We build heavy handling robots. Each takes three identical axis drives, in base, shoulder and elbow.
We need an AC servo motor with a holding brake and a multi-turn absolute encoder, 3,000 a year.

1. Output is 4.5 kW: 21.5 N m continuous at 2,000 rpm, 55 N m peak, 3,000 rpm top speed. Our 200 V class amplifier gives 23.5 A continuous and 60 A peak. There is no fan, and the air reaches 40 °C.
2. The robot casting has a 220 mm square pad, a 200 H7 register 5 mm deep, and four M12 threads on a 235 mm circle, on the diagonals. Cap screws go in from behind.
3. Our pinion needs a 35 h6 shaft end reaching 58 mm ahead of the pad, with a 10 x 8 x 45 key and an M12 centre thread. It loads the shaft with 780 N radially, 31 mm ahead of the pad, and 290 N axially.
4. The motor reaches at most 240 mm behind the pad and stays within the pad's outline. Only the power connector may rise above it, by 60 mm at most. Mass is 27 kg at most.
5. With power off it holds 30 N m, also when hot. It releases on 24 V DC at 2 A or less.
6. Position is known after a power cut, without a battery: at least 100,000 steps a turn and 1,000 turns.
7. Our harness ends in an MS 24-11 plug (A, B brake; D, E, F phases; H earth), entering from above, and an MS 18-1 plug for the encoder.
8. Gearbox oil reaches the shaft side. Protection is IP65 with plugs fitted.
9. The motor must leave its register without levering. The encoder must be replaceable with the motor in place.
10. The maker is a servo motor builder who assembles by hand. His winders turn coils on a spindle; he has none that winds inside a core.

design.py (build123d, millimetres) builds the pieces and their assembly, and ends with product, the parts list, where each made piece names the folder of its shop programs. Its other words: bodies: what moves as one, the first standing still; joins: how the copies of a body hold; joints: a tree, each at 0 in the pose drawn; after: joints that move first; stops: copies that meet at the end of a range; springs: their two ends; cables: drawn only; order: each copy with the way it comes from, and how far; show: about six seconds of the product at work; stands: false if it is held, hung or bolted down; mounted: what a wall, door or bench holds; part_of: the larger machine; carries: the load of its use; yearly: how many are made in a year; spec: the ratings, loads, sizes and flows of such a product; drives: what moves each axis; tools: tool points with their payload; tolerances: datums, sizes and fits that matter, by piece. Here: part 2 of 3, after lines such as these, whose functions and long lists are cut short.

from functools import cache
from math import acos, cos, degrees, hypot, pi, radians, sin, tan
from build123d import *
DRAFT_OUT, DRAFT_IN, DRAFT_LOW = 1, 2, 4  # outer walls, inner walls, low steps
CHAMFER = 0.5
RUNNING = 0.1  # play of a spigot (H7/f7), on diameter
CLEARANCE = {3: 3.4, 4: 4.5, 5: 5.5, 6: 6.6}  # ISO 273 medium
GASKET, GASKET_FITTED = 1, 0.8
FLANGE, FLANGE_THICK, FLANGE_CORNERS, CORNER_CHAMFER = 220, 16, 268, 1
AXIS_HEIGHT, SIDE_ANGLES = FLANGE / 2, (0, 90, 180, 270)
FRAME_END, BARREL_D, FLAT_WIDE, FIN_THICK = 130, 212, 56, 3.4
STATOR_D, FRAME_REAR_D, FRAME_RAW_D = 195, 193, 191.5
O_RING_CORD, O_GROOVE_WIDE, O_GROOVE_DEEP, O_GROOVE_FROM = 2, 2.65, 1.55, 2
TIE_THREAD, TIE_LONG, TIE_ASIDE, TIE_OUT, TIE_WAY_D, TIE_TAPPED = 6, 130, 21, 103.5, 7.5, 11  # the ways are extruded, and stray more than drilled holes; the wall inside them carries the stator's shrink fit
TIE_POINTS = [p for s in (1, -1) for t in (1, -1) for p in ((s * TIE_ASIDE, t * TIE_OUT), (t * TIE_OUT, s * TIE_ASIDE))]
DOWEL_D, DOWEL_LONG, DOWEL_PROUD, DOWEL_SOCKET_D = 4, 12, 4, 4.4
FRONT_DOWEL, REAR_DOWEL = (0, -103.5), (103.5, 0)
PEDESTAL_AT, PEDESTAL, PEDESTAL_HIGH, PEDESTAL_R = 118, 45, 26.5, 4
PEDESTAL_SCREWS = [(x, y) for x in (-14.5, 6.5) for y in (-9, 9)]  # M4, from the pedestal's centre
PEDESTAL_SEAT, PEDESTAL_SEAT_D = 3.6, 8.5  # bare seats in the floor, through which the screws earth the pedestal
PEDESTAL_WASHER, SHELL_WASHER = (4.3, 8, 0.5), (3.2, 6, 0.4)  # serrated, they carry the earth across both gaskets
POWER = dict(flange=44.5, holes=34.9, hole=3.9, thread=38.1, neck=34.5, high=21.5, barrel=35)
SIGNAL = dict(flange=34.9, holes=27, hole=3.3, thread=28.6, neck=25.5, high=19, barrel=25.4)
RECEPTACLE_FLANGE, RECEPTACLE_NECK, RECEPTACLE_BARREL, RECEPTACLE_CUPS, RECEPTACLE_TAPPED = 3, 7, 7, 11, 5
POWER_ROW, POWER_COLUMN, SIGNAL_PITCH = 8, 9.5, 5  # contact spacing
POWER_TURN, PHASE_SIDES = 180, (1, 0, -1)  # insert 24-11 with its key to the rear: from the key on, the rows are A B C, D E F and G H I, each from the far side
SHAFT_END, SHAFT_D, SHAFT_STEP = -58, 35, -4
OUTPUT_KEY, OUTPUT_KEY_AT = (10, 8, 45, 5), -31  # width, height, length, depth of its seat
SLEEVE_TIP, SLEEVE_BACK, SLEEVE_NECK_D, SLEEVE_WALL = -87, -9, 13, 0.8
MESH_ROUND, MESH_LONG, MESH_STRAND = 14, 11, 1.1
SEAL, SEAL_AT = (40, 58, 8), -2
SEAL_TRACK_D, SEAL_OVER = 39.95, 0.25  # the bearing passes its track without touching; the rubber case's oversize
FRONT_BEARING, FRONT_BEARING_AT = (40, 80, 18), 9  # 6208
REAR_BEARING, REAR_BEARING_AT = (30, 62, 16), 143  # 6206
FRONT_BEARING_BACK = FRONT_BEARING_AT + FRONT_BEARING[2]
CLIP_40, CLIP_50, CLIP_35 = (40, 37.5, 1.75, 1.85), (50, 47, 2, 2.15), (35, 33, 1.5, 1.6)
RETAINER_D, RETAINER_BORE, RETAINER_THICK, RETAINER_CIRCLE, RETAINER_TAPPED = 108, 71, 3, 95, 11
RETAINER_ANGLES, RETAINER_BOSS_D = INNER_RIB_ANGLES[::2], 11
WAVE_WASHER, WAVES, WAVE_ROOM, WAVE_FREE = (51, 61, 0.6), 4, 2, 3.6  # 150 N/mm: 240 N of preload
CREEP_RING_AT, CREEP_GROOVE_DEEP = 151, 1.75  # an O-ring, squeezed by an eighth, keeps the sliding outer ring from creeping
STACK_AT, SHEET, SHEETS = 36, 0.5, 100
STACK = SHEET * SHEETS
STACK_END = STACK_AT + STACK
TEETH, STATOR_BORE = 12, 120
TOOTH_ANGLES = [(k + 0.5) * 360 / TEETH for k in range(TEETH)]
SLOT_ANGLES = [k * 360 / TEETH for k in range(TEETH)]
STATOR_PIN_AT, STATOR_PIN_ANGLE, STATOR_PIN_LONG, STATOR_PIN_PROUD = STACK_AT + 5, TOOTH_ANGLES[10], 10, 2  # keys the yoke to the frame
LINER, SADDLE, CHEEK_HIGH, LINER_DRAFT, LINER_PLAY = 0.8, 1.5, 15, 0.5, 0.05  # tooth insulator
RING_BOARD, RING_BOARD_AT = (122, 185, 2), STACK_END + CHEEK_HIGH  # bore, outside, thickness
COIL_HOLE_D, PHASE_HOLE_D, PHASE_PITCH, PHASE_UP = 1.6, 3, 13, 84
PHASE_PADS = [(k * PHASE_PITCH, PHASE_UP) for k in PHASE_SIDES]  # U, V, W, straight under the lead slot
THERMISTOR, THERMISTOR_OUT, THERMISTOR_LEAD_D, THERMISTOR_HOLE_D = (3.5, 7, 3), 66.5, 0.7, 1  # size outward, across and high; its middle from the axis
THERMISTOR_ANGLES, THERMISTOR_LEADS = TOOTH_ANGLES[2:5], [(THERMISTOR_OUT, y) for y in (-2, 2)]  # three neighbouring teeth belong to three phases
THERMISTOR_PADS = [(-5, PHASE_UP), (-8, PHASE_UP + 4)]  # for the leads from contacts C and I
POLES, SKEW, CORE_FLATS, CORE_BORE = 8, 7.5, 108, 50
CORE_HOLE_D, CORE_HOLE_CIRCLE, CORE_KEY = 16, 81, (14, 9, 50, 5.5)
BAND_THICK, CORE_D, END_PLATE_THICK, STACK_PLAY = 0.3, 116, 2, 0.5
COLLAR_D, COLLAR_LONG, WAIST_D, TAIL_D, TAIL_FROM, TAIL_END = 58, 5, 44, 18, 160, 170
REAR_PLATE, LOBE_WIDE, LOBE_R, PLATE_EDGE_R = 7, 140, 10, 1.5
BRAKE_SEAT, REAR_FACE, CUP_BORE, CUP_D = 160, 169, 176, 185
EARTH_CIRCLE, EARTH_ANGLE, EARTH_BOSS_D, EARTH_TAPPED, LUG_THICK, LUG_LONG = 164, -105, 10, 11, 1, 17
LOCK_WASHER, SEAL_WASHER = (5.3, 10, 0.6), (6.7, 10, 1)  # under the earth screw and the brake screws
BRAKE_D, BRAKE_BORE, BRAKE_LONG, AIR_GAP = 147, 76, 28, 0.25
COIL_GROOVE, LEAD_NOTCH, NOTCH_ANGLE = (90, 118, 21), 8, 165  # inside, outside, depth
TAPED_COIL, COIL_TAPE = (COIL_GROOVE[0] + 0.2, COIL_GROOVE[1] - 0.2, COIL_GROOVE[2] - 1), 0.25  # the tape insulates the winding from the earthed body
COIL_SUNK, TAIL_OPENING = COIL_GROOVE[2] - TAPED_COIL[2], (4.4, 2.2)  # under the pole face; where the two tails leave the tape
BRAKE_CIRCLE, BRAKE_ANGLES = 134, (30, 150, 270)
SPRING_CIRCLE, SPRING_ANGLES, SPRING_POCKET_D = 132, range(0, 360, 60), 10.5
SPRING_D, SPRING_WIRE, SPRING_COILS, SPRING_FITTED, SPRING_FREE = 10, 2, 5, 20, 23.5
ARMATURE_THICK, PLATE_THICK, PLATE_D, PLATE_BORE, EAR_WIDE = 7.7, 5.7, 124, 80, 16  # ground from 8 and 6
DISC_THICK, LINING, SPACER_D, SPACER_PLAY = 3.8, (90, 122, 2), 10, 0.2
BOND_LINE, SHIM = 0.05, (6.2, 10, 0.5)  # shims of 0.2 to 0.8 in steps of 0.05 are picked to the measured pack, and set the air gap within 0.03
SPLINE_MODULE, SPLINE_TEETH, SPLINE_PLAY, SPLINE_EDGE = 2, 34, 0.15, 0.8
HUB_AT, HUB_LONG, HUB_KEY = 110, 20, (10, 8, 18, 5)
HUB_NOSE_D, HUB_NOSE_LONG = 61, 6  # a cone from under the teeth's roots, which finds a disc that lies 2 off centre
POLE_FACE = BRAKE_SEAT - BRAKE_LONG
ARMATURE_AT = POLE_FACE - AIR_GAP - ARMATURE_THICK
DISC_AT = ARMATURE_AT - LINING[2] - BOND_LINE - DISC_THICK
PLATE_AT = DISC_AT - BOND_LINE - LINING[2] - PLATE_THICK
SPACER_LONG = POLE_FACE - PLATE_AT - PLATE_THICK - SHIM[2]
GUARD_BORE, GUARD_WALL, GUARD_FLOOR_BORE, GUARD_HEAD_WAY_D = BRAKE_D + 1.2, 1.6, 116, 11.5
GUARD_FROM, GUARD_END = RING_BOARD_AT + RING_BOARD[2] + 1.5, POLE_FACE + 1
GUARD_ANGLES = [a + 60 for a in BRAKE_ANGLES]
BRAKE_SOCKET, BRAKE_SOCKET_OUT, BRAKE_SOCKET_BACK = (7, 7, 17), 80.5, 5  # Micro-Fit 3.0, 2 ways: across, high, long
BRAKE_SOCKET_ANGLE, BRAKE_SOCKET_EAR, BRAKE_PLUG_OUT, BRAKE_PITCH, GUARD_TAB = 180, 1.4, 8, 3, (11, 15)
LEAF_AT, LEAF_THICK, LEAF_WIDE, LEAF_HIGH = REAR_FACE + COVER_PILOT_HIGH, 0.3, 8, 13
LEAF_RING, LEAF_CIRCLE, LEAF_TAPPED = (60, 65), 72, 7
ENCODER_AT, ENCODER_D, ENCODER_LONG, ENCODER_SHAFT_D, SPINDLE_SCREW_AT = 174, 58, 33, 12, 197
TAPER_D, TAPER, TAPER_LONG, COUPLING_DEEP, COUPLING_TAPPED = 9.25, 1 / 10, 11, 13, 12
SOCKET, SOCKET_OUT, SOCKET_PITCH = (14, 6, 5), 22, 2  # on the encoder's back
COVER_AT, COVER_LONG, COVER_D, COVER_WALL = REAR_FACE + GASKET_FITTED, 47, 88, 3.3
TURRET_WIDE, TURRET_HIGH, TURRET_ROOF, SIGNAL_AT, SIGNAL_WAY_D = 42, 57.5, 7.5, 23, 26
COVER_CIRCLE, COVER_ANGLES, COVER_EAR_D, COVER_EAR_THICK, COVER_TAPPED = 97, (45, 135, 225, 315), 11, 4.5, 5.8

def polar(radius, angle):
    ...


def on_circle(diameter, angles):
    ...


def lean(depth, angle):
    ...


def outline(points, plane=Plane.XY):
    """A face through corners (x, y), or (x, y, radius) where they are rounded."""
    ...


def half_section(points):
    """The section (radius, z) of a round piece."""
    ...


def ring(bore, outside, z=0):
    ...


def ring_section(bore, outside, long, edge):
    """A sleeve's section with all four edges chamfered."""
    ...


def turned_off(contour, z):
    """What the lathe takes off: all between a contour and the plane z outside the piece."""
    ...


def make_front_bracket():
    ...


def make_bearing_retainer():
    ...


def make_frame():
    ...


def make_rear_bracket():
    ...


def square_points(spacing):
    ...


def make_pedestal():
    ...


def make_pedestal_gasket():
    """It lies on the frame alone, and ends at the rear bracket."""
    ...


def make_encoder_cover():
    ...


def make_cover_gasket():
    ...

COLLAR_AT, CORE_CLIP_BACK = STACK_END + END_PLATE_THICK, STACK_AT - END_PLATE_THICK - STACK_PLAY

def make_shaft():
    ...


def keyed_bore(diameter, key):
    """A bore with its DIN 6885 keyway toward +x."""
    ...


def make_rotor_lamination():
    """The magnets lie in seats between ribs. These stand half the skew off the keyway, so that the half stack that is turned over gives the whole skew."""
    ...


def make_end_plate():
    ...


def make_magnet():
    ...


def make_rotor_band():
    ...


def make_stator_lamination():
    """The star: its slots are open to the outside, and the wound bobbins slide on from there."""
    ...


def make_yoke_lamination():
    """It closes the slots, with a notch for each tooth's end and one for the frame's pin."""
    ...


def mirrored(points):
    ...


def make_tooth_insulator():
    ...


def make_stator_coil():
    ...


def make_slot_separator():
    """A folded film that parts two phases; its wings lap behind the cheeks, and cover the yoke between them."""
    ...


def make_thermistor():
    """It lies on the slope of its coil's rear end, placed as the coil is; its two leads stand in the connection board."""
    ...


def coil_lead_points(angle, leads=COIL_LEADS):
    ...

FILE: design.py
def make_connection_board():
    with BuildPart() as board:
        extrude(ring(*RING_BOARD[:2]), RING_BOARD[2])
        with Locations(*[p for angle in TOOTH_ANGLES for p in coil_lead_points(angle)]):
            Hole(COIL_HOLE_D / 2)
        with Locations(*PHASE_PADS):
            Hole(PHASE_HOLE_D / 2)
        with Locations(*[p for angle in THERMISTOR_ANGLES for p in coil_lead_points(angle, THERMISTOR_LEADS)], *THERMISTOR_PADS):
            Hole(THERMISTOR_HOLE_D / 2)
    return board.part


# Brake

def make_brake_body():
    """z = 0 is the pole face."""
    with BuildPart() as body:
        revolve(half_section(ring_section(BRAKE_BORE, BRAKE_D, BRAKE_LONG, CHAMFER)), Axis.Z)
        extrude(ring(*COIL_GROOVE[:2]), COIL_GROOVE[2], mode=Mode.SUBTRACT)
        with BuildSketch():
            with Locations(*on_circle(SPRING_CIRCLE, SPRING_ANGLES)):
                Circle(SPRING_POCKET_D / 2)
        extrude(amount=SPRING_FITTED - AIR_GAP, mode=Mode.SUBTRACT)
        with PolarLocations(COIL_GROOVE[0] / 2 + 5, 1, NOTCH_ANGLE):
            Box(BRAKE_D / 2, LEAD_NOTCH, LEAD_NOTCH, align=(Align.MIN, Align.CENTER, Align.MIN), mode=Mode.SUBTRACT)
        with Locations(*on_circle(BRAKE_CIRCLE, BRAKE_ANGLES)):
            Hole(6 / 2)
    return body.part


def make_brake_coil():
    bore, outside, long = TAPED_COIL
    with BuildPart() as coil:
        extrude(ring(bore + 2 * COIL_TAPE, outside - 2 * COIL_TAPE, COIL_TAPE), long - 2 * COIL_TAPE)
    return coil.part


def make_brake_coil_tape():
    """Two half-lapped layers, wound through the coil's eye; the tails come out in the middle of the body's notch."""
    winding = make_brake_coil()
    with BuildPart() as tape:
        extrude(ring(*TAPED_COIL[:2]), TAPED_COIL[2])
        add(winding, mode=Mode.SUBTRACT)
        with Locations((0, 0, LEAD_NOTCH / 2 - COIL_SUNK)), PolarLocations(TAPED_COIL[1] / 2, 1, NOTCH_ANGLE):
            Box(4 * COIL_TAPE, *TAIL_OPENING, mode=Mode.SUBTRACT)
    return tape.part


ARMATURE_HOLES = on_circle(SPRING_CIRCLE - 2, [a + 60 for a in BRAKE_ANGLES])  # hold it while its notches are milled


def make_armature():
    with BuildPart() as armature:
        with BuildSketch():
            add(ring(PLATE_BORE - 2, BRAKE_D))
            with PolarLocations(BRAKE_CIRCLE / 2 + 5, len(BRAKE_ANGLES), BRAKE_ANGLES[0]):
                SlotCenterToCenter(10, SPACER_D + 2 * SPACER_PLAY, mode=Mode.SUBTRACT)
            with Locations(*ARMATURE_HOLES):
                Circle(CLEARANCE[6] / 2, mode=Mode.SUBTRACT)
        extrude(amount=ARMATURE_THICK)
    return armature.part


def make_brake_plate():
    """Three ears lie on the spacers, and three carry the guard."""
    with BuildPart() as plate:
        with BuildSketch() as sheet:
            Circle(PLATE_D / 2)
            with PolarLocations((BRAKE_D - EAR_WIDE) / 2 - 7, len(BRAKE_ANGLES) + len(GUARD_ANGLES), BRAKE_ANGLES[0]):
                SlotCenterToCenter(14, EAR_WIDE)
            fillet([v for v in sheet.vertices() if hypot(v.X, v.Y) < PLATE_D / 2 + 0.1], 4)
            Circle(PLATE_BORE / 2, mode=Mode.SUBTRACT)
            with Locations(*on_circle(BRAKE_CIRCLE, BRAKE_ANGLES)):
                Circle(CLEARANCE[6] / 2, mode=Mode.SUBTRACT)
        extrude(amount=PLATE_THICK)
        with Locations(*on_circle(BRAKE_CIRCLE, GUARD_ANGLES)):
            Hole(3 / 2)
    return plate.part


GUARD_RIM, GUARD_MOUTH = GUARD_FROM - PLATE_AT, GUARD_END - PLATE_AT
GUARD_MOUTH_R = GUARD_BORE / 2 + lean(GUARD_MOUTH, LINER_DRAFT)


def make_brake_guard():
    """z = 0 lies on the brake plate. The rim reaches to the connection board, the wall over the brake body; a tab holds the brake's socket."""
    inner, outer = GUARD_BORE / 2, GUARD_BORE / 2 + GUARD_WALL
    with BuildPart() as guard:
        revolve(half_section([(GUARD_FLOOR_BORE / 2, 0), (inner, 0, 0.4), (GUARD_MOUTH_R, GUARD_MOUTH), (GUARD_MOUTH_R + GUARD_WALL, GUARD_MOUTH), (outer + lean(GUARD_RIM, LINER_DRAFT), GUARD_RIM),
                              (inner + lean(-GUARD_RIM - GUARD_WALL, DRAFT_IN), GUARD_RIM), (inner, -GUARD_WALL, 0.4), (GUARD_FLOOR_BORE / 2, -GUARD_WALL)]), Axis.Z)
        with BuildSketch(Plane.XY.offset(GUARD_MOUTH)):
            with PolarLocations(BRAKE_SOCKET_OUT, 1, BRAKE_SOCKET_ANGLE):
                RectangleRounded(*GUARD_TAB, 1.5)
                Rectangle(BRAKE_SOCKET[1] + 0.2, BRAKE_SOCKET[0] + 2 * BRAKE_SOCKET_EAR + 0.2, mode=Mode.SUBTRACT)
        extrude(amount=-GUARD_WALL)
        with BuildSketch():
            for diameter, angles in ((GUARD_HEAD_WAY_D, BRAKE_ANGLES), (CLEARANCE[3], GUARD_ANGLES)):
                with Locations(*on_circle(BRAKE_CIRCLE, angles)):
                    Circle(diameter / 2)
        extrude(amount=-GUARD_WALL, mode=Mode.SUBTRACT)
    return guard.part


def make_brake_spacer():
    with BuildPart() as spacer:
        revolve(half_section(ring_section(CLEARANCE[6] - 0.4, SPACER_D, SPACER_LONG, 0.3)), Axis.Z)
    return spacer.part


def make_brake_spring():
    with BuildPart() as spring:
        extrude(ring(SPRING_D - 2 * SPRING_WIRE, SPRING_D), SPRING_FITTED)
    return spring.part


SPLINE_R = SPLINE_MODULE * SPLINE_TEETH / 2


def spline_outline(root, tip, thicker):
    """Involute teeth of 20 degrees from the radius root to tip, thicker by so much on the pitch circle."""
    base = SPLINE_R * cos(radians(20))

    def flank(radius, middle, side):
        roll, pitch_roll = acos(min(base / radius, 1)), radians(20)
        half = (pi * SPLINE_MODULE / 2 + thicker) / (2 * SPLINE_R) + tan(pitch_roll) - pitch_roll - tan(roll) + roll
        return polar(radius, middle + side * degrees(half))

    step = 360 / SPLINE_TEETH
    with BuildSketch() as teeth:
        with BuildLine():
            for middle in (k * step for k in range(SPLINE_TEETH)):
                for side in (-1, 1):
                    ThreePointArc(*[flank(radius, middle, side) for radius in (root, SPLINE_R, tip)])
                RadiusArc(flank(tip, middle, -1), flank(tip, middle, 1), -tip)
                RadiusArc(flank(root, middle, 1), flank(root, middle + step, -1), -root)
        make_face()
    return teeth.sketch


HUB_RING = ring_section(CLIP_35[0], 2 * (SPLINE_R + SPLINE_MODULE), HUB_LONG, SPLINE_EDGE)
HUB_BLANK = [*HUB_RING[:3], (SPLINE_R + SPLINE_MODULE, HUB_LONG - HUB_NOSE_LONG), (HUB_NOSE_D / 2, HUB_LONG), *HUB_RING[5:]]


def make_brake_hub():
    with BuildPart() as hub:
        extrude(spline_outline(SPLINE_R - 1.25 * SPLINE_MODULE, SPLINE_R + SPLINE_MODULE + 0.1, 0), HUB_LONG)
        revolve(half_section(HUB_BLANK), Axis.Z, mode=Mode.INTERSECT)
        extrude(keyed_bore(CLIP_35[0] - 2, (HUB_KEY[0], HUB_KEY[1] + 1, *HUB_KEY[2:])), HUB_LONG, mode=Mode.SUBTRACT)
    return hub.part


DISC_BORE = 2 * (SPLINE_R - 0.8 * SPLINE_MODULE)


def disc_spline():
    return spline_outline(DISC_BORE / 2, SPLINE_R + 1.2 * SPLINE_MODULE, SPLINE_PLAY)


def make_brake_disc():
    with BuildPart() as disc:
        with BuildSketch():
            Circle(LINING[1] / 2)
            add(disc_spline(), mode=Mode.SUBTRACT)
        extrude(amount=DISC_THICK)
        for z, way in ((0, 1), (DISC_THICK, -1)):
            revolve(turned_off([(DISC_BORE / 2 + SPLINE_EDGE, z), (DISC_BORE / 2 - 0.2, z + way * (SPLINE_EDGE + 0.2))], z - way), Axis.Z, mode=Mode.SUBTRACT)
    return disc.part


def make_brake_lining():
    with BuildPart() as lining:
        extrude(ring(*LINING[:2]), LINING[2])
    return lining.part


# Bought parts

def make_flat_ring(bore, outside, thick):
    with BuildPart() as flat:
        extrude(ring(bore, outside), thick)
    return flat.part


def make_inner_ring(bore, outside, wide):
    with BuildPart() as inner:
        revolve(half_section(ring_section(bore, bore + 0.32 * (outside - bore), wide, wide / 20)), Axis.Z)
    return inner.part


def make_outer_ring(bore, outside, wide):
    """With the balls and the two seals, which lie below its faces."""
    seal_from, seal_to = bore + 0.32 * (outside - bore) + 0.1, outside - 0.3 * (outside - bore)
    with BuildPart() as outer:
        revolve(half_section(ring_section(seal_from, outside, wide, wide / 20)), Axis.Z)
        for z in (0, wide * 0.94):
            extrude(ring(bore, seal_to, z), wide * 0.06, mode=Mode.SUBTRACT)
    return outer.part


def make_oil_seal():
    """Open toward the gearbox, with a sprung main lip and a dust lip."""
    r, case, wide = SEAL[0] / 2, (SEAL[1] + SEAL_OVER) / 2, SEAL[2]
    with BuildPart() as seal:
        revolve(half_section([(case, 0), (case, wide - 0.5), (case - 0.6, wide), (r + 0.6, wide), (r - 0.1, wide - 0.4), (r + 1.2, wide - 2), (r + 1.2, 4), (r - 0.3, 2), (r + 1, 0.6),
                              (r + 3.6, 0.6, 0.8), (r + 3.6, 3), (r + 2.8, 4), (r + 2.8, wide - 2), (case - 2.2, wide - 2), (case - 2.2, 0)]), Axis.Z)
    return seal.part


def make_o_ring(bore):
    with BuildPart() as o_ring:
        Torus((bore + O_RING_CORD) / 2, O_RING_CORD / 2)
    return o_ring.part


def make_circlip(shaft, groove, thick, _):
    """DIN 471, in its groove."""
    back, lug = 0.11 * shaft, 0.15 * shaft
    with BuildPart() as clip:
        with BuildSketch():
            with Locations((back / 4, 0)):
                Circle(groove / 2 + 0.75 * back)
            with Locations((-groove / 2 - lug / 2 + 1, 0)):
                RectangleRounded(lug + 2, 16, 2)
            Circle(groove / 2, mode=Mode.SUBTRACT)
            Rectangle(shaft, 4, align=(Align.MAX, Align.CENTER), mode=Mode.SUBTRACT)
            with Locations(*[(-groove / 2 - lug / 2 + 0.3, y) for y in (-5, 5)]):
                Circle(1.25, mode=Mode.SUBTRACT)
        extrude(amount=thick)
    return clip.part


def make_wave_washer():
    bore, outside, thick = WAVE_WASHER
    rise = WAVE_ROOM - thick + 0.3  # pressed 0.3 flatter between bearing and seat
    rims = [Edge.make_spline([Vector(*polar(d / 2, a), rise / 2 * cos(radians(WAVES * a)) - thick / 2) for a in range(0, 360, 15)], periodic=True) for d in (bore, outside)]
    with BuildPart() as washer:
        add(Solid.extrude(Face.make_surface_from_curves(*rims), (0, 0, thick)))
    return washer.part


def make_key(wide, high, long, _):
    with BuildPart() as key:
        with BuildSketch(Plane((0, 0, 0), x_dir=(0, 0, 1), z_dir=(1, 0, 0))):
            SlotOverall(long, wide)
        extrude(amount=high)
    return key.part


def make_dowel(long):
    with BuildPart() as dowel:
        Cylinder(DOWEL_D / 2, long, align=(Align.CENTER, Align.CENTER, Align.MIN))
        chamfer(dowel.edges().filter_by(GeomType.CIRCLE), 0.4)
    return dowel.part


CAP_HEADS = {4: (7, 3), 5: (8.5, 4), 6: (10, 5)}  # ISO 4762: head, key
BUTTON_HEADS = {5: (9.5, 2.75, 3), 6: (10.5, 3.3, 4)}  # ISO 7380: head, height, key
PAN_HEADS = {3: (5.6, 2.4)}  # ISO 7045: head, height


def shank(size, long):
    return [(0, -long), (0.38 * size, -long), (size / 2, 0.12 * size - long), (size / 2, 0)]


def make_cap_screw(size, long):
    head, key = CAP_HEADS[size]
    with BuildPart() as screw:
        revolve(half_section([*shank(size, long), (head / 2, 0), (head / 2, 0.9 * size), (0.45 * head, size), (0, size)]), Axis.Z)
        with BuildSketch(Plane.XY.offset(size)):
            RegularPolygon(key / 2, 6, major_radius=False)
        extrude(amount=-0.55 * size, mode=Mode.SUBTRACT)
    return screw.part


def make_button_screw(size, long):
    head, high, key = BUTTON_HEADS[size]
    with BuildPart() as screw:
        revolve(half_section([*shank(size, long), (head / 2, 0), (head / 2, high, 0.8 * high), (0, high)]), Axis.Z)
        with BuildSketch(Plane.XY.offset(high)):
            RegularPolygon(key / 2, 6, major_radius=False)
        extrude(amount=-0.6 * high, mode=Mode.SUBTRACT)
    return screw.part


def make_pan_screw(size, long):
    head, high = PAN_HEADS[size]
    with BuildPart() as screw:
        revolve(half_section([*shank(size, long), (head / 2, 0), (head / 2, high, 0.55 * high), (0, high)]), Axis.Z)
        with BuildSketch(Plane.XY.offset(high)):
            for angle in (0, 90):
                Rectangle(0.5 * head, 0.12 * head, angle)
        extrude(amount=-0.6 * high, mode=Mode.SUBTRACT)
    return screw.part


POWER_CONTACTS = [(x * POWER_ROW, y * POWER_COLUMN * (0.8 if x else 1), 2.4 if x else 3.6) for x in (-1, 0, 1) for y in (-1, 0, 1)]
SIGNAL_CONTACTS = [(x * SIGNAL_PITCH, y * SIGNAL_PITCH, 1.6) for x, row in ((-1, (-1, 0, 1)), (0, (-1.5, -0.5, 0.5, 1.5)), (1, (-1, 0, 1))) for y in row]


def make_receptacle(size, contacts):
    """z = 0 is the underside of its flange; solder cups below, pins and polarising key in the shell."""
    top, neck, bore = RECEPTACLE_FLANGE + size["high"], RECEPTACLE_FLANGE + RECEPTACLE_NECK * size["high"] / POWER["high"], size["neck"] / 2 - 1.2
    with BuildPart() as receptacle:
        with BuildSketch():
            RectangleRounded(size["flange"], size["flange"], PEDESTAL_R)
            with Locations(*square_points(size["holes"])):
                Circle(size["hole"] / 2, mode=Mode.SUBTRACT)
        extrude(amount=RECEPTACLE_FLANGE)
        revolve(half_section([(0, -RECEPTACLE_BARREL), (size["barrel"] / 2, -RECEPTACLE_BARREL), (size["barrel"] / 2, 1), (size["neck"] / 2, 1), (size["neck"] / 2, neck - 0.5), (size["thread"] / 2, neck + 1),
                              (size["thread"] / 2, top - 0.6), (size["thread"] / 2 - 0.6, top), (bore, top), (bore, neck - 2), (0, neck - 2)]), Axis.Z)
        with Locations((-bore, 0, neck - 2)):
            Box(2.4, 2, top - neck + 1, align=(Align.CENTER, Align.CENTER, Align.MIN))
        for x, y, pin in contacts:
            with Locations((x, y, -RECEPTACLE_CUPS)):
                Cylinder(pin / 2, RECEPTACLE_CUPS + top - 4, align=(Align.CENTER, Align.CENTER, Align.MIN))
                Cylinder(pin / 2 + 0.7, RECEPTACLE_CUPS, align=(Align.CENTER, Align.CENTER, Align.MIN))
    return receptacle.part


def make_receptacle_gasket(size):
    with BuildPart() as gasket:
        with BuildSketch():
            RectangleRounded(size["flange"], size["flange"], PEDESTAL_R)
            Circle(size["barrel"] / 2 + 0.2, mode=Mode.SUBTRACT)
            with Locations(*square_points(size["holes"])):
                Circle(CLEARANCE[3] / 2, mode=Mode.SUBTRACT)
        extrude(amount=GASKET)
    return gasket.part


def make_earth_lug():
    """Ring at the origin, barrel toward -y."""
    with BuildPart() as lug:
        with BuildSketch():
            Circle(4.75)
            Rectangle(4, LUG_LONG - 7, align=(Align.CENTER, Align.MAX))
            Circle(2.65, mode=Mode.SUBTRACT)
        extrude(amount=LUG_THICK)
        with BuildSketch(Plane.XZ.offset(LUG_LONG)):
            with Locations((0, 2.8)):
                Circle(2.8)
        extrude(amount=-9)
    return lug.part


def make_brake_socket():
    """z = 0 is its flange, on the tab; two sprung ears catch on the tab's other face. Its mouth faces -z."""
    wide, high, long = BRAKE_SOCKET
    mouth, ear = BRAKE_SOCKET_BACK - long, wide / 2 + BRAKE_SOCKET_EAR
    arm = [(wide / 2 - 0.1, mouth + 1), (ear, mouth + 2), (ear, -GUARD_WALL - 2.5), (ear + 0.5, -GUARD_WALL - 0.3), (ear + 0.5, -GUARD_WALL), (ear, -GUARD_WALL),
           (ear, -0.3), (ear - 0.6, -0.3), (ear - 0.6, mouth + 2.6), (wide / 2 - 0.1, mouth + 2.6)]
    with BuildPart() as socket:
        with BuildSketch(Plane.XY.offset(mouth)):
            Rectangle(high, wide)
        extrude(amount=long)
        Box(high, 2 * ear + 2, 1, align=(Align.CENTER, Align.CENTER, Align.MIN))
        for side in (1, -1):
            extrude(outline([(side * y, z) for y, z in arm], Plane.YZ), high / 4, both=True)
        with Locations((0, 0, mouth)):
            Box(high - 2, wide - 1.4, 6, align=(Align.CENTER, Align.CENTER, Align.MIN), mode=Mode.SUBTRACT)
    return socket.part


def make_brake_plug():
    """z = 0 lies at the socket's mouth."""
    wide, high, _ = BRAKE_SOCKET
    with BuildPart() as plug:
        Box(high, wide, BRAKE_PLUG_OUT, align=(Align.CENTER, Align.CENTER, Align.MAX))
        Box(high - 2 + 0.04, wide - 1.4, 6, align=(Align.CENTER, Align.CENTER, Align.MIN))
    return plug.part


def make_encoder_case():
    """z = 0 is the seat of its spring coupling, whose two pairs of upright blades give sideways and along the shaft, but not in turning."""
    front, (wide, deep, high) = ENCODER_AT - LEAF_AT, SOCKET
    with BuildPart() as case:
        extrude(ring(ENCODER_SHAFT_D + RUNNING, ENCODER_D, front), ENCODER_LONG)
        extrude(ring(*LEAF_RING, LEAF_HIGH), LEAF_THICK)
        for angle, radius, foot, z in [*[(a, LEAF_RING[1] / 2 - 1, LEAF_CIRCLE / 2 + 3.5, 0) for a in (0, 180)], *[(a, LEAF_RING[0] / 2 + 0.5, ENCODER_D / 2 - 1, front + 1) for a in (90, 270)]]:
            with Locations(Rot(0, 0, angle)):
                with Locations((radius, 0, z)):
                    Box(LEAF_THICK, LEAF_WIDE, LEAF_HIGH - z, align=(Align.CENTER, Align.CENTER, Align.MIN))
                with Locations(((radius + foot) / 2, 0, z)):
                    Box(abs(foot - radius), LEAF_WIDE, LEAF_THICK, align=(Align.CENTER, Align.CENTER, Align.MIN))
        with Locations(*on_circle(LEAF_CIRCLE, (0, 180))):
            Hole(CLEARANCE[3] / 2, LEAF_THICK)
        with Locations((0, SOCKET_OUT, front + ENCODER_LONG)):
            Box(wide, deep, high, align=(Align.CENTER, Align.CENTER, Align.MIN))
            with Locations((0, 1, high / 2)):
                Box(wide - 2, deep, high - 1.2, mode=Mode.SUBTRACT)
    return case.part


def make_encoder_rotor():
    """z = 0 is the motor shaft's end, where the taper has its nominal size."""
    neck, seat, back, r = ENCODER_AT - TAIL_END - 1, SPINDLE_SCREW_AT - TAIL_END, ENCODER_AT + ENCODER_LONG - TAIL_END - 1, ENCODER_SHAFT_D / 2
    with BuildPart() as rotor:
        revolve(half_section([(CLEARANCE[5] / 2, -TAPER_LONG), ((TAPER_D - TAPER * TAPER_LONG) / 2, -TAPER_LONG), ((TAPER_D + TAPER * neck) / 2, neck), (r, neck), (r, back),
                              (r - 1.2, back), (r - 1.2, seat), (CLEARANCE[5] / 2, seat)]), Axis.Z)
    return rotor.part


def make_encoder_plug():
    """It goes in from +x."""
    wide, deep, high = SOCKET
    with BuildPart() as plug:
        with Locations((1 - deep / 2, 0, high / 2)):
            Box(deep + 1, wide - 2, high - 1.2 + 0.04, align=(Align.MIN, Align.CENTER, Align.CENTER))
        with Locations((deep / 2 + 1, 0, high / 2)):
            Box(2, wide - 1, high - 0.6)
    return plug.part


def make_net_sleeve():
    """Drawn over the shaft end and its key; beyond the shaft it closes to its slack width."""
    shoulder, neck = SHAFT_END + 1, SLEEVE_TIP + 7
    key_top, key_half, key_long = SHAFT_D / 2 - OUTPUT_KEY[3] + OUTPUT_KEY[1], OUTPUT_KEY[0] / 2, OUTPUT_KEY[2] / 2
    with BuildPart() as sleeve:
        for wall, mode in ((SLEEVE_WALL, Mode.ADD), (0, Mode.SUBTRACT)):
            r, slack = SHAFT_D / 2 - 0.02 + wall, SLEEVE_NECK_D / 2 - SLEEVE_WALL + wall
            revolve(half_section([(0, SLEEVE_TIP), (slack, SLEEVE_TIP), (slack, neck + 2 - wall / 3, 14), (r, shoulder - 2.5 - wall / 3, 5), (r, SLEEVE_BACK), (0, SLEEVE_BACK)]), Axis.Z, mode=mode)
            for z, rise in ((shoulder - 1, -4), (OUTPUT_KEY_AT - key_long + 1, 0), (SLEEVE_BACK, 0)):
                with BuildSketch(Plane.XY.offset(z)):
                    Polygon(*mirrored([(10, 13.5 + wall + rise), (key_top + wall + rise, key_half + 0.3 + wall / 2)])[::-1], align=None)
            loft(ruled=True, mode=mode)
        rows = int((SLEEVE_BACK - SLEEVE_TIP - MESH_LONG) / (MESH_LONG / 2))
        eyes = []
        for row in range(rows + 1):
            z = SLEEVE_BACK - (row + 1) * MESH_LONG / 2
            there = SHAFT_D / 2 if z > shoulder else max(SLEEVE_NECK_D / 2, SHAFT_D / 2 + (z - shoulder) / 2)
            share = 1 - MESH_STRAND * 1.2 * MESH_ROUND / (2 * pi * there)
            with BuildPart(mode=Mode.PRIVATE) as eye:
                for x in (3, 25):
                    with BuildSketch(Plane.YZ.offset(x)):
                        Polygon(*[(a * share * lean(x, 180 / MESH_ROUND), z + b * share * MESH_LONG / 2) for a, b in ((1, 0), (0, 1), (-1, 0), (0, -1))], align=None)
                loft(ruled=True)
            eyes += [eye.part.rotate(Axis.Z, (2 * k + row % 2 + 0.3) * 180 / MESH_ROUND) for k in range(MESH_ROUND)]
        add(eyes, mode=Mode.SUBTRACT)
    return sleeve.part


# Places

MOTOR_AXIS = Location(Plane((0, 0, AXIS_HEIGHT), x_dir=(0, 1, 0), z_dir=(1, 0, 0)))
OVER = Rot(180, 0, 0)


def at(station, angle=0, radius=0):
    return MOTOR_AXIS * Rot(0, 0, angle) * Pos(radius, 0, station)


def point(station, across=0, up=0):
    return [station, across, AXIS_HEIGHT + up]


def around(station, angle, radius):
    return point(station, *polar(radius, angle))


PEDESTAL_FOOT = AXIS_HEIGHT + GASKET_FITTED
POWER_SEAT = PEDESTAL_FOOT + PEDESTAL_HIGH + GASKET_FITTED
SIGNAL_STATION, SIGNAL_SEAT = COVER_AT + SIGNAL_AT, TURRET_HIGH + GASKET_FITTED
UNDER = (GASKET + GASKET_FITTED) / 2  # from what lies on a gasket to the gasket's far face
ENCODER_BACK, BRAKE_SOCKET_MOUTH = ENCODER_AT + ENCODER_LONG, GUARD_END + BRAKE_SOCKET_BACK - BRAKE_SOCKET[2]
MAGNET_PLACES = [(STACK_AT + STACK * (0.5 - row / 4), k * 360 / POLES + row * SKEW / 2) for row in (1, -1) for k in range(POLES)]

if __name__ == "__main__":
    stator_lamination, yoke_lamination, insulator, coil, separator = make_stator_lamination(), make_yoke_lamination(), make_tooth_insulator(), make_stator_coil(), make_slot_separator()
    rotor_lamination, magnet, end_plate, dowel = make_rotor_lamination(), make_magnet(), make_end_plate(), make_dowel(DOWEL_LONG)
    lining, spacer, spring, shim = make_brake_lining(), make_brake_spacer(), make_brake_spring(), make_flat_ring(*SHIM)
    tie_bolt, brake_screw, m4_screw = make_cap_screw(TIE_THREAD, TIE_LONG), make_cap_screw(6, 20), make_cap_screw(4, 10)
    retainer_screw, plate_screw, seal_washer = make_button_screw(5, 12), make_button_screw(6, 30), make_flat_ring(*SEAL_WASHER)
    shell_screw, receptacle_screw, m3_screw = make_pan_screw(3, 10), make_pan_screw(3, 8), make_pan_screw(3, 6)
    pedestal_washer, shell_washer = make_flat_ring(*PEDESTAL_WASHER), make_flat_ring(*SHELL_WASHER)
    thermistor = make_thermistor()
    assembly = Compound(children=[
        at(0) * make_front_bracket(),  # Front bracket-1
        at(FLANGE_THICK) * make_frame(),  # Frame-1
        at(FRAME_END) * make_rear_bracket(),  # Rear bracket-1
        *[Pos(0, y, z) * at(FRAME_END + REAR_PLATE) * tie_bolt for y, z in TIE_POINTS],  # Tie bolt
        *[Pos(0, *p) * at(s) * dowel for p, s in ((FRONT_DOWEL, FLANGE_THICK - DOWEL_PROUD), (REAR_DOWEL, FRAME_END + DOWEL_PROUD - DOWEL_LONG))],  # Dowel
        at(FLANGE_THICK + O_GROOVE_FROM + O_GROOVE_WIDE / 2) * make_o_ring(STATOR_D - 2 * O_GROOVE_DEEP),  # Front O-ring-1

        at(FRAME_END - O_GROOVE_FROM - O_GROOVE_WIDE / 2) * make_o_ring(FRAME_REAR_D - 2 * O_GROOVE_DEEP),  # Rear O-ring-1
        at(SEAL_AT) * make_oil_seal(),  # Oil seal-1
        at(FRONT_BEARING_AT) * make_inner_ring(*FRONT_BEARING),  # Front bearing inner ring-1
        at(FRONT_BEARING_AT) * make_outer_ring(*FRONT_BEARING),  # Front bearing outer ring-1
        at(FRONT_BEARING_AT - CLIP_40[2]) * make_circlip(*CLIP_40),  # Bearing circlip-1
        at(FRONT_BEARING_BACK) * make_bearing_retainer(),  # Bearing retainer-1
        *[at(FRONT_BEARING_BACK + RETAINER_THICK, a, RETAINER_CIRCLE / 2) * retainer_screw for a in RETAINER_ANGLES],  # Retainer screw
        at(REAR_BEARING_AT) * make_inner_ring(*REAR_BEARING),  # Rear bearing inner ring-1
        at(REAR_BEARING_AT) * make_outer_ring(*REAR_BEARING),  # Rear bearing outer ring-1
        at(REAR_BEARING_AT + REAR_BEARING[2] + WAVE_ROOM / 2) * make_wave_washer(),  # Wave washer-1
        at(CREEP_RING_AT) * make_o_ring(REAR_BEARING[1] + CREEP_GROOVE_DEEP - O_RING_CORD),  # Bearing O-ring-1
        *[at(STACK_AT + k * SHEET) * stator_lamination for k in range(SHEETS)],  # Stator lamination
        *[at(STACK_AT + k * SHEET) * yoke_lamination for k in range(SHEETS)],  # Yoke lamination
        at(STATOR_PIN_AT, STATOR_PIN_ANGLE, STATOR_D / 2 - STATOR_PIN_PROUD) * Rot(0, 90, 0) * make_dowel(STATOR_PIN_LONG),  # Stator pin-1
        *[at(STACK_AT + STACK / 2, a) * insulator for a in TOOTH_ANGLES],  # Tooth insulator
        *[at(STACK_AT + STACK / 2, a) * separator for a in SLOT_ANGLES],  # Slot separator
        *[at(STACK_AT + STACK / 2, a) * coil for a in TOOTH_ANGLES],  # Stator coil
        *[at(STACK_AT + STACK / 2, a) * thermistor for a in THERMISTOR_ANGLES],  # Thermistor
        at(RING_BOARD_AT) * make_connection_board(),  # Connection board-1
        at(0) * make_shaft(),  # Shaft-1
        at(OUTPUT_KEY_AT, 0, SHAFT_D / 2 - OUTPUT_KEY[3]) * make_key(*OUTPUT_KEY),  # Output key-1
        at(0) * make_net_sleeve(),  # Net sleeve-1
        at(STACK_AT + STACK / 2, 0, CORE_BORE / 2 - CORE_KEY[3]) * make_key(*CORE_KEY),  # Core key-1
        *[at(STACK_AT + k * SHEET) * rotor_lamination for k in range(SHEETS // 2)],  # Rotor lamination
        *[at(STACK_AT + (k + 1) * SHEET) * OVER * rotor_lamination for k in range(SHEETS // 2, SHEETS)],  # Rotor lamination
        *[at(s, a, CORE_FLATS / 2) * magnet for s, a in MAGNET_PLACES],  # Magnet
        at(STACK_AT) * make_rotor_band(),  # Rotor band-1
        *[at(s) * end_plate for s in (STACK_AT - END_PLATE_THICK, STACK_END)],  # End plate
        at(CORE_CLIP_BACK - CLIP_50[2]) * make_circlip(*CLIP_50),  # Core circlip-1
        at(HUB_AT + HUB_LONG / 2, 0, CLIP_35[0] / 2 - HUB_KEY[3]) * make_key(*HUB_KEY),  # Hub key-1
        at(HUB_AT) * make_brake_hub(),  # Brake hub-1
        at(HUB_AT + HUB_LONG) * make_circlip(*CLIP_35),  # Hub circlip-1
        at(POLE_FACE) * make_brake_body(),  # Brake body-1
        at(POLE_FACE + COIL_SUNK) * make_brake_coil(),  # Brake coil-1
        at(POLE_FACE + COIL_SUNK) * make_brake_coil_tape(),  # Brake coil tape-1
        *[at(POLE_FACE - AIR_GAP, a, SPRING_CIRCLE / 2) * spring for a in SPRING_ANGLES],  # Brake spring
        at(ARMATURE_AT) * make_armature(),  # Armature-1
        at(DISC_AT) * make_brake_disc(),  # Brake disc-1
        *[at(s) * lining for s in (DISC_AT - BOND_LINE - LINING[2], DISC_AT + DISC_THICK + BOND_LINE)],  # Brake lining
        *[at(POLE_FACE - SPACER_LONG, a, BRAKE_CIRCLE / 2) * spacer for a in BRAKE_ANGLES],  # Brake spacer
        *[at(PLATE_AT + PLATE_THICK, a, BRAKE_CIRCLE / 2) * shim for a in BRAKE_ANGLES],  # Brake shim
        at(PLATE_AT) * make_brake_plate(),  # Brake plate-1
        *[at(PLATE_AT, a, BRAKE_CIRCLE / 2) * OVER * plate_screw for a in BRAKE_ANGLES],  # Plate screw
        at(PLATE_AT) * make_brake_guard(),  # Brake guard-1
        *[at(PLATE_AT - GUARD_WALL, a, BRAKE_CIRCLE / 2) * OVER * m3_screw for a in GUARD_ANGLES],  # Guard screw
        at(GUARD_END, BRAKE_SOCKET_ANGLE, BRAKE_SOCKET_OUT) * make_brake_socket(),  # Brake socket-1
        at(BRAKE_SOCKET_MOUTH, BRAKE_SOCKET_ANGLE, BRAKE_SOCKET_OUT) * make_brake_plug(),  # Brake plug-1
        *[at(REAR_FACE, a, BRAKE_CIRCLE / 2) * seal_washer for a in BRAKE_ANGLES],  # Seal washer
        *[at(REAR_FACE + SEAL_WASHER[2], a, BRAKE_CIRCLE / 2) * brake_screw for a in BRAKE_ANGLES],  # Brake screw
        at(FRAME_END, EARTH_ANGLE, EARTH_CIRCLE / 2) * OVER * make_earth_lug(),  # Earth lug-1
        at(FRAME_END - LUG_THICK, EARTH_ANGLE, EARTH_CIRCLE / 2) * OVER * make_flat_ring(*LOCK_WASHER),  # Lock washer-1
        at(FRAME_END - LUG_THICK - LOCK_WASHER[2], EARTH_ANGLE, EARTH_CIRCLE / 2) * OVER * make_cap_screw(5, 10),  # Earth screw-1
        Pos(point(PEDESTAL_AT, 0, PEDESTAL_FOOT - UNDER)) * make_pedestal_gasket(),  # Pedestal gasket-1
        Pos(point(PEDESTAL_AT, 0, PEDESTAL_FOOT)) * make_pedestal(),  # Pedestal-1
        *[Pos(point(PEDESTAL_AT + x, y, PEDESTAL_FOOT + PEDESTAL_SEAT)) * pedestal_washer for x, y in PEDESTAL_SCREWS],  # Pedestal washer
        *[Pos(point(PEDESTAL_AT + x, y, PEDESTAL_FOOT + PEDESTAL_SEAT + PEDESTAL_WASHER[2])) * m4_screw for x, y in PEDESTAL_SCREWS],  # Pedestal screw
        Pos(point(PEDESTAL_AT, 0, POWER_SEAT - UNDER)) * make_receptacle_gasket(POWER),  # Power gasket-1
        Pos(point(PEDESTAL_AT, 0, POWER_SEAT)) * Rot(0, 0, POWER_TURN) * make_receptacle(POWER, POWER_CONTACTS),  # Power receptacle-1
        *[Pos(point(PEDESTAL_AT + x, y, POWER_SEAT + RECEPTACLE_FLANGE)) * shell_washer for x, y in square_points(POWER["holes"])],  # Shell washer
        *[Pos(point(PEDESTAL_AT + x, y, POWER_SEAT + RECEPTACLE_FLANGE + SHELL_WASHER[2])) * shell_screw for x, y in square_points(POWER["holes"])],  # Shell screw
        at(LEAF_AT) * make_encoder_case(),  # Encoder case-1
        at(TAIL_END) * make_encoder_rotor(),  # Encoder rotor-1
        at(SPINDLE_SCREW_AT) * make_cap_screw(5, 50),  # Spindle screw-1
        at(ENCODER_BACK, 90, SOCKET_OUT) * make_encoder_plug(),  # Encoder plug-1
        *[at(LEAF_AT + LEAF_THICK, a, LEAF_CIRCLE / 2) * m3_screw for a in (0, 180)],  # Leaf screw
        at(COVER_AT - UNDER) * make_cover_gasket(),  # Cover gasket-1
        at(COVER_AT) * make_encoder_cover(),  # Encoder cover-1
        *[at(COVER_AT + COVER_EAR_THICK, a, COVER_CIRCLE / 2) * m4_screw for a in COVER_ANGLES],  # Cover screw
        Pos(point(SIGNAL_STATION, 0, SIGNAL_SEAT - UNDER)) * make_receptacle_gasket(SIGNAL),  # Signal gasket-1
        Pos(point(SIGNAL_STATION, 0, SIGNAL_SEAT)) * make_receptacle(SIGNAL, SIGNAL_CONTACTS),  # Signal receptacle-1
        *[Pos(point(SIGNAL_STATION + x, y, SIGNAL_SEAT + RECEPTACLE_FLANGE)) * receptacle_screw for x, y in square_points(SIGNAL["holes"])],  # Receptacle screw
    ])


def copies(name, count):
    return [f"{name}-{k}" for k in range(1, count + 1)]


def made(name, material, finish, **more):
    return {name: {"folder": name.lower().replace(" ", "_"), "material": material, "finish": finish, **more}}


def bought(name, what, finish="steel", **more):
    return {name: {"bought": what, "finish": finish, **more}}


def bearing(name, what, inner_grams, outer_grams):
    return bought(f"{name} inner ring", what, material="bearing steel 100Cr6", grams=inner_grams) | bought(f"{name} outer ring", what, material="bearing steel 100Cr6", grams=outer_grams)


def put(names, way=None, travel=None, **more):
    return {"put": [names] if isinstance(names, str) else names, **({"from": way, "travel": travel} if way else {}), **more}


def lead(diameter, colour, *through):
    return {"d": diameter, "finish": f"{colour} plastic", "through": [["housing", place, way] for place, way in through]}


def heading(along, outward, round_, angle):
    """A direction from its parts along the shaft, away from it and round it."""
    (a, b), (c, d) = polar(outward, angle), polar(round_, angle + 90)
    return [along, a + c, b + d]


def via(station, angle, radius, along=0, outward=0, round_=0):
    return around(station, angle, radius), heading(along, outward, round_, angle)


FRONT, REAR, FAR, UP, DOWN = [-1, 0, 0], [1, 0, 0], [0, 1, 0], [0, 0, 1], [0, 0, -1]
STATOR_SHEETS, ROTOR_SHEETS, MAGNETS, COILS = copies("Stator lamination", SHEETS), copies("Rotor lamination", SHEETS), copies("Magnet", 2 * POLES), copies("Stator coil", TEETH)
YOKE_SHEETS, INSULATORS, SEPARATORS = copies("Yoke lamination", SHEETS), copies("Tooth insulator", TEETH), copies("Slot separator", TEETH)
POWER_CUPS, SIGNAL_CUPS = POWER_SEAT - RECEPTACLE_CUPS, SIGNAL_SEAT - RECEPTACLE_CUPS
RING_BOARD_TOP = RING_BOARD_AT + RING_BOARD[2]
BRAKE_BEND = 6.5
EARTH_DROP_AT, PHASE_DROP_AT, BRAKE_DROP_AT = (PEDESTAL_AT + x for x in (-7.5, -3.5, 0.2))  # the three rows in the grommet
LEAD_ROOM_R, SIGNAL_LOOP_R, SIGNAL_LEAD_D = 84, 34, 0.9  # slack lies round the brake guard, and round the encoder
ENCODER = "absolute encoder Hengstler AD58/1217, optical 17 bit with 12 bit geared turn count, BiSS, 5 V 0.1 A, 120 C, 10000 rpm, taper shaft and spring coupling"


def phase_lead(y, pad, colour):
    """Without slack: one bend from the grommet into the board, where it is soldered from the open rear."""
    return lead(3.5, colour, (point(PEDESTAL_AT, y, POWER_CUPS), DOWN), (point(PHASE_DROP_AT, y, AXIS_HEIGHT), DOWN),
                (point(PHASE_DROP_AT, y, PHASE_UP + PHASE_DROP_AT - RING_BOARD_TOP + 1), DOWN), (point(RING_BOARD_TOP, *pad), FRONT))


def thermistor_lead(row, drop, pad):
    """Down between the phase leads, and without slack too. row: 1 for contact C, in the rear row, and -1 for I, in the front one."""
    return lead(1.3, "blue", (point(PEDESTAL_AT + row * POWER_ROW, -0.8 * POWER_COLUMN, POWER_CUPS), DOWN), (point(drop, pad[0], AXIS_HEIGHT + 2), DOWN),
                (point(drop, pad[0], pad[1] + drop - RING_BOARD_TOP + 1), DOWN), (point(RING_BOARD_TOP, *pad), FRONT))


def brake_lead(y, outer):
    """A quarter turn round the guard to the plug, which is reached with the rear bracket drawn back. outer: 1 for the lead on the outside of the pair, else -1."""
    drop, high, radius, end = y / 2, 91.5 + 1.2 * outer, BRAKE_SOCKET_OUT + outer * BRAKE_PITCH / 2, BRAKE_SOCKET_MOUTH - BRAKE_PLUG_OUT
    return lead(1.8, "yellow", (point(PEDESTAL_AT + POWER_ROW, y, POWER_CUPS), DOWN), (point(BRAKE_DROP_AT, drop, AXIS_HEIGHT + 1), DOWN), (point(BRAKE_DROP_AT, drop, high + BRAKE_BEND), DOWN),
                via(BRAKE_DROP_AT, 95 - degrees(drop / high), high, round_=1), via(BRAKE_DROP_AT, 116, high, round_=1), via(end, 145, LEAD_ROOM_R + 3 + 1.5 * outer, -0.2, -0.15, 1),
                via(end - BRAKE_BEND, BRAKE_SOCKET_ANGLE - degrees(BRAKE_BEND / radius), radius, round_=1), via(end, BRAKE_SOCKET_ANGLE, radius, 1))


def coil_tail(outer):
    """From the brake's socket through the notch to the coil."""
    radius, start, end = BRAKE_SOCKET_OUT + outer * BRAKE_PITCH / 2, GUARD_END + BRAKE_SOCKET_BACK, POLE_FACE + LEAD_NOTCH / 2
    angle, loop = NOTCH_ANGLE - outer, end + BRAKE_BEND
    return lead(1.8, "yellow", via(start, BRAKE_SOCKET_ANGLE, radius, 1), via(loop, BRAKE_SOCKET_ANGLE, radius, 1),
                via(loop + radius * radians(BRAKE_SOCKET_ANGLE - angle) / 2, (BRAKE_SOCKET_ANGLE + angle) / 2, radius, round_=-1), via(loop, angle, radius, -1),
                via(end, angle, radius - BRAKE_BEND, outward=-1), via(end, angle, TAPED_COIL[1] / 2 - COIL_TAPE, outward=-1))


def signal_lead(k, cup, colour):
    """Once round the encoder, so that the cover comes off far enough to pull the plug."""
    start, end, radius = SIGNAL_STATION + cup[0] * SIGNAL_PITCH, ENCODER_BACK + SOCKET[2] / 2, SIGNAL_LOOP_R + k * SIGNAL_LEAD_D
    angles = [88 - 4 * k, 0, -60, -120, -180, -252]
    return lead(SIGNAL_LEAD_D, colour, (point(start, cup[1] * SIGNAL_PITCH, SIGNAL_CUPS), DOWN), *[via(start + (end - start) * n / 5, a, radius, round_=-1) for n, a in enumerate(angles)],
                (point(end, (k - 2.5) * SOCKET_PITCH, SOCKET_OUT + SOCKET[1] / 2 + 2), DOWN))


phase_leads = [phase_lead(k * POWER_COLUMN, pad, colour) for k, pad, colour in zip(PHASE_SIDES, PHASE_PADS, ("red", "white", "black"))]
thermistor_leads = [thermistor_lead(row, drop, pad) for row, drop, pad in zip((1, -1), (PHASE_DROP_AT, EARTH_DROP_AT), THERMISTOR_PADS)]
lug_x, lug_y = polar(EARTH_CIRCLE / 2, EARTH_ANGLE)
lug_dx, lug_dy = polar(LUG_LONG, EARTH_ANGLE + 90)
# the longest lead, half a turn round the guard: unwound, it lets the rear bracket stand beside the motor
earth_lead = lead(3.5, "green", (point(PEDESTAL_AT - POWER_ROW, 0, POWER_CUPS), DOWN), (point(EARTH_DROP_AT, 0, AXIS_HEIGHT + 2), DOWN), (point(EARTH_DROP_AT, 0, 103.5), DOWN),
                  via(EARTH_DROP_AT, 82, 92.5, round_=-1), via(EARTH_DROP_AT, 60, 91, round_=-1), *[via(s, a, LEAD_ROOM_R, round_=-1) for s, a in ((114, 30), (116, 0), (118, -30), (122, -60))],
                  (point(FRAME_END - 2.8, lug_x + lug_dx, lug_y + lug_dy), heading(0, 0, -1, EARTH_ANGLE)))
brake_leads = [brake_lead(0.8 * POWER_COLUMN, -1), brake_lead(0, 1), coil_tail(-1), coil_tail(1)]
signal_leads = [signal_lead(k, cup, colour) for k, (cup, colour) in enumerate(zip(((0, -1.5), (-1, -1), (0, -0.5), (0, 0.5), (-1, 1), (0, 1.5)), ("purple", "blue", "grey", "orange", "black", "red")))]

product = {
    "name": "Flat 4.5 kW AC servo motor with brake and absolute encoder",
    "yearly": 3000,
    "part_of": "industrial robot",
    "pieces": {
        **made("Front bracket", "aluminium A356", "aluminium", inside="black paint"),  # black all over, but for its machined faces
        **made("Frame", "aluminium 6063-T6", "black paint"),
        **made("Rear bracket", "aluminium A356", "black paint"),
        **made("Pedestal", "aluminium A380", "black paint"),
        **made("Encoder cover", "aluminium A380", "black paint"),
        **made("Bearing retainer", "mild steel S235", "zinc steel"),
        **made("Shaft", "steel C45", "steel"),
        **made("Stator lamination", "electrical steel M400-50A", "steel"),
        **made("Yoke lamination", "electrical steel M400-50A", "steel"),
        **made("Tooth insulator", "PBT-GF30 V0", "white plastic"),
        **made("Slot separator", "PET", "#e8dcb5 plastic"),  # class F laminate of PET film between aramid paper
        **made("Connection board", "FR4", "green"),
        **made("Rotor lamination", "electrical steel M400-50A", "steel"),
        **made("End plate", "stainless steel 304", "stainless steel"),
        **made("Brake body", "mild steel S235", "blackened steel"),
        **made("Armature", "mild steel S235", "steel"),
        **made("Brake plate", "mild steel S235", "steel"),
        **made("Brake spacer", "free-cutting steel 11SMnPb30", "blackened steel"),
        **made("Brake spring", "spring steel", "steel"),
        **made("Brake hub", "steel C45", "blackened steel"),
        **made("Brake disc", "steel C45", "steel"),
        **made("Brake lining", "bakelite", "brown plastic"),  # phenolic friction compound for holding brakes, static friction 0.3, and 0.25 at least up to 150 C
        **made("Brake guard", "PA6-GF30 V0", "black plastic"),
        **made("Pedestal gasket", "rubber NBR", "black rubber"),
        **made("Cover gasket", "rubber NBR", "black rubber"),
        **bought("Stator coil", "enamelled copper wire 1.15 mm class F, 105 turns wound on its bobbin and set in resin, 200 V 6 A", "copper", material="copper", grams=175),  # the maker winds it, and buys only its wire
        **bought("Thermistor", "PTC thermistor DIN 44081, 140 C, in an insulating sleeve", "white plastic", material="PET", grams=0.3),
        **bought("Magnet", "sintered NdFeB loaf magnet N38UH 36 x 24.8 x 5, north and south outward in turn", "nickel", grams=25),
        **bought("Rotor band", "aramid roving in epoxy, wound 0.3 thick", "#c9a227 plastic", material="aramid cord", grams=8, flexible=True),  # limp while it is wound, stiff once cured
        **bought("Brake coil", "brake coil 24 V DC 36 W, 700 turns of 0.56 mm self-bonding enamelled copper wire", "copper", material="copper", grams=505),  # wound by the maker too
        **bought("Brake coil tape", "insulating tape of aramid paper, class F, 0.06 x 12", "#e8dcb5 plastic", material="aramid paper", grams=5, flexible=True),
        **bearing("Front bearing", "sealed ball bearing 6208-2RS 40 x 80 x 18, clearance C3", 110, 260),
        **bearing("Rear bearing", "sealed ball bearing 6206-2RS 30 x 62 x 16, clearance C3", 60, 140),
        **bought("Oil seal", "double-lip shaft seal 40 x 58 x 8 FKM", "black rubber", material="rubber FKM", grams=22),
        **bought("Front O-ring", "O-ring 190 x 2 NBR 70", "black rubber", material="rubber NBR", grams=2.3),  # both are stretched 1 % in their grooves
        **bought("Rear O-ring", "O-ring 188 x 2 NBR 70", "black rubber", material="rubber NBR", grams=2.3),
        **bought("Bearing O-ring", "O-ring 61 x 2 NBR 70", "black rubber", material="rubber NBR", grams=0.7),
        **bought("Wave washer", f"wave spring washer 51 x 61 x 0.6 for bearing preload, {WAVES} waves, {WAVE_FREE} high when free, 240 N at {WAVE_ROOM}", "blackened steel", material="spring steel", grams=4, flexible=True),
        **bought("Bearing circlip", "circlip DIN 471 40 x 1.75", "blackened steel", material="spring steel", grams=6, flexible=True),
        **bought("Core circlip", "circlip DIN 471 50 x 2", "blackened steel", material="spring steel", grams=10, flexible=True),
        **bought("Hub circlip", "circlip DIN 471 35 x 1.5", "blackened steel", material="spring steel", grams=4, flexible=True),
        **bought("Output key", "parallel key DIN 6885 A 10 x 8 x 45", material="steel C45", grams=27),
        **bought("Core key", "parallel key DIN 6885 A 14 x 9 x 50", material="steel C45", grams=46),
        **bought("Hub key", "parallel key DIN 6885 A 10 x 8 x 18", material="steel C45", grams=10),
        **bought("Dowel", f"ISO2338 {DOWEL_D}x{DOWEL_LONG}"),
        **bought("Stator pin", f"ISO2338 {DOWEL_D}x{STATOR_PIN_LONG}"),
        **bought("Brake shim", "shim ring 6.2 x 10 x 0.5, from a set of 0.2 to 0.8", material="spring steel", grams=0.2),
        # screws on serrated washers carry the earth and go in bare; all others have a locking patch
        **bought("Tie bolt", f"ISO4762 M{TIE_THREAD}x{TIE_LONG}", "blackened steel"),
        **bought("Retainer screw", "ISO7380 M5x12", "blackened steel"),
        **bought("Plate screw", "ISO7380 M6x30", "blackened steel"),
        **bought("Brake screw", "ISO4762 M6x20", "blackened steel"),
        **bought("Seal washer", "bonded seal M6, 6.7 x 10 x 1", "zinc steel", material="mild steel S235", grams=0.3),
        **bought("Earth screw", "ISO4762 M5x10", "zinc steel"),
        **bought("Lock washer", "serrated lock washer DIN 6798 A 5.3", "zinc steel", material="spring steel", grams=0.3),
        **bought("Pedestal screw", "ISO4762 M4x10", "zinc steel"),
        **bought("Pedestal washer", "serrated lock washer DIN 6798 J 4.3", "zinc steel", material="spring steel", grams=0.15),
        **bought("Shell screw", "ISO7045 M3x10", "blackened steel"),
        **bought("Shell washer", "serrated lock washer DIN 6798 J 3.2", "blackened steel", material="spring steel", grams=0.06),
        **bought("Guard screw", "ISO7045 M3x6", "zinc steel"),
        **bought("Cover screw", "ISO4762 M4x10", "blackened steel"),
        **bought("Spindle screw", "ISO4762 M5x50", "blackened steel"),
        **bought("Receptacle screw", "ISO7045 M3x8", "blackened steel"),
        **bought("Leaf screw", "ISO7045 M3x6", "zinc steel"),
        **bought("Earth lug", "crimp ring terminal M5 for 4 mm2", "tin", material="copper", grams=2),
        **bought("Power receptacle", "receptacle MS3102A24-11P, 9 contacts, 46 A 500 V, conductive olive plating", "#34351f paint", material="aluminium", grams=70),
        **bought("Signal receptacle", "receptacle MS3102A18-1P, 10 contacts, 13 A", "#34351f paint", material="aluminium", grams=32),
        **bought("Power gasket", "flange gasket for shell 24, 1 mm", "black rubber", material="rubber CR", grams=1),
        **bought("Signal gasket", "flange gasket for shell 18, 1 mm", "black rubber", material="rubber CR", grams=1),
        **bought("Brake socket", "keyed panel connector Micro-Fit 43020-0200 with two crimp terminals 43031, 5 A", "black plastic", material="PA6", grams=0.9),
        **bought("Brake plug", "keyed cable connector Micro-Fit 43025-0200 with two crimp terminals 43030, 5 A", "black plastic", material="PA6", grams=0.6),
        **bought("Encoder case", ENCODER, "aluminium", material="aluminium", grams=270),
        **bought("Encoder rotor", ENCODER, "stainless steel", material="stainless steel 303", grams=24),
        **bought("Encoder plug", "keyed plug for the encoder's socket, 2 mm pitch, 12 ways 2 A", "white plastic", material="PA6", grams=0.5),
        **bought("Net sleeve", "protective polyethylene netting for shafts of 25 to 40 mm", "#3fae6a plastic", material="LDPE", grams=2, flexible=True),  # comes off before the motor is fitted
    },
    "bodies": {
        "housing": ["Front bracket-1"],
        "rotor": ["Shaft-1", "Output key-1", "Net sleeve-1", "Core key-1", *ROTOR_SHEETS, *MAGNETS, "Rotor band-1", *copies("End plate", 2), "Core circlip-1", "Bearing circlip-1", "Hub key-1", "Brake hub-1",
                  "Hub circlip-1", "Front bearing inner ring-1", "Rear bearing inner ring-1", "Encoder rotor-1", "Spindle screw-1"],
        "armature": ["Armature-1"],
        "brake disc": ["Brake disc-1", *copies("Brake lining", 2)],
    },
    "joins": [
        *[[a, b, "glue"] for sheets in (STATOR_SHEETS, YOKE_SHEETS, ROTOR_SHEETS) for a, b in zip(sheets, sheets[1:])],  # bonding varnish
        *[[sheet, "Frame-1", "press"] for sheet in YOKE_SHEETS],  # shrunk in
        *[[sheet, "Shaft-1", "glue"] for sheet in ROTOR_SHEETS],  # retaining compound, so that the key doesn't rock
        *[[star, yoke, "glue"] for star, yoke in zip(STATOR_SHEETS, YOKE_SHEETS)],  # impregnating resin, here and in the slots
        *[[piece, other, "glue"] for piece, coil_ in zip(INSULATORS, COILS) for other in (coil_, STATOR_SHEETS[SHEETS // 2])],
        *[[film, INSULATORS[k - side], "glue"] for k, film in enumerate(SEPARATORS) for side in (0, 1)],
        *[[coil_, "Connection board-1", "solder"] for coil_ in COILS],
        *[[sensor, other, how] for sensor, coil_ in zip(copies("Thermistor", 3), COILS[2:5]) for other, how in ((coil_, "glue"), ("Connection board-1", "solder"))],
        *[[magnet_, ROTOR_SHEETS[SHEETS // 4 if k < POLES else -SHEETS // 4], "glue"] for k, magnet_ in enumerate(MAGNETS)],
        *[["Rotor band-1", magnet_, "tie"] for magnet_ in MAGNETS],
        ["End plate-1", ROTOR_SHEETS[0], "glue"], ["End plate-2", ROTOR_SHEETS[-1], "glue"],
        *[[f"{name} key-1", "Shaft-1", "press"] for name in ("Output", "Core", "Hub")],
        *[[f"{name} bearing inner ring-1", "Shaft-1", "press"] for name in ("Front", "Rear")],
        ["Net sleeve-1", "Shaft-1", "clamp"],  # held by its own stretch
        ["Oil seal-1", "Front bracket-1", "press"],
        ["Bearing O-ring-1", "Rear bearing outer ring-1", "press"],  # squeezed on the ring, which can still slide along
        *[[pin, "Frame-1", "press"] for pin in [*copies("Dowel", 2), "Stator pin-1"]],
        *[["Brake coil tape-1", other, "glue"] for other in ("Brake coil-1", "Brake body-1")],  # potted
        *[[face, "Brake disc-1", "glue"] for face in copies("Brake lining", 2)],
        ["Brake socket-1", "Brake guard-1", "snap"],
        ["Brake plug-1", "Brake socket-1", "press"], ["Encoder plug-1", "Encoder case-1", "press"],  # both plugs latch
    ],
    "joints": [
        {"name": "brake release", "type": "slide", "on": "housing", "moves": "armature", "at": point(ARMATURE_AT), "axis": REAR, "range": [0, AIR_GAP]},
        {"name": "shaft", "type": "hinge", "on": "housing", "moves": "rotor", "at": point(0), "axis": REAR, "after": {"brake release": AIR_GAP}},
        {"name": "disc float", "type": "slide", "on": "rotor", "moves": "brake disc", "at": point(DISC_AT), "axis": REAR, "range": [0, AIR_GAP], "after": {"brake release": AIR_GAP}},
    ],
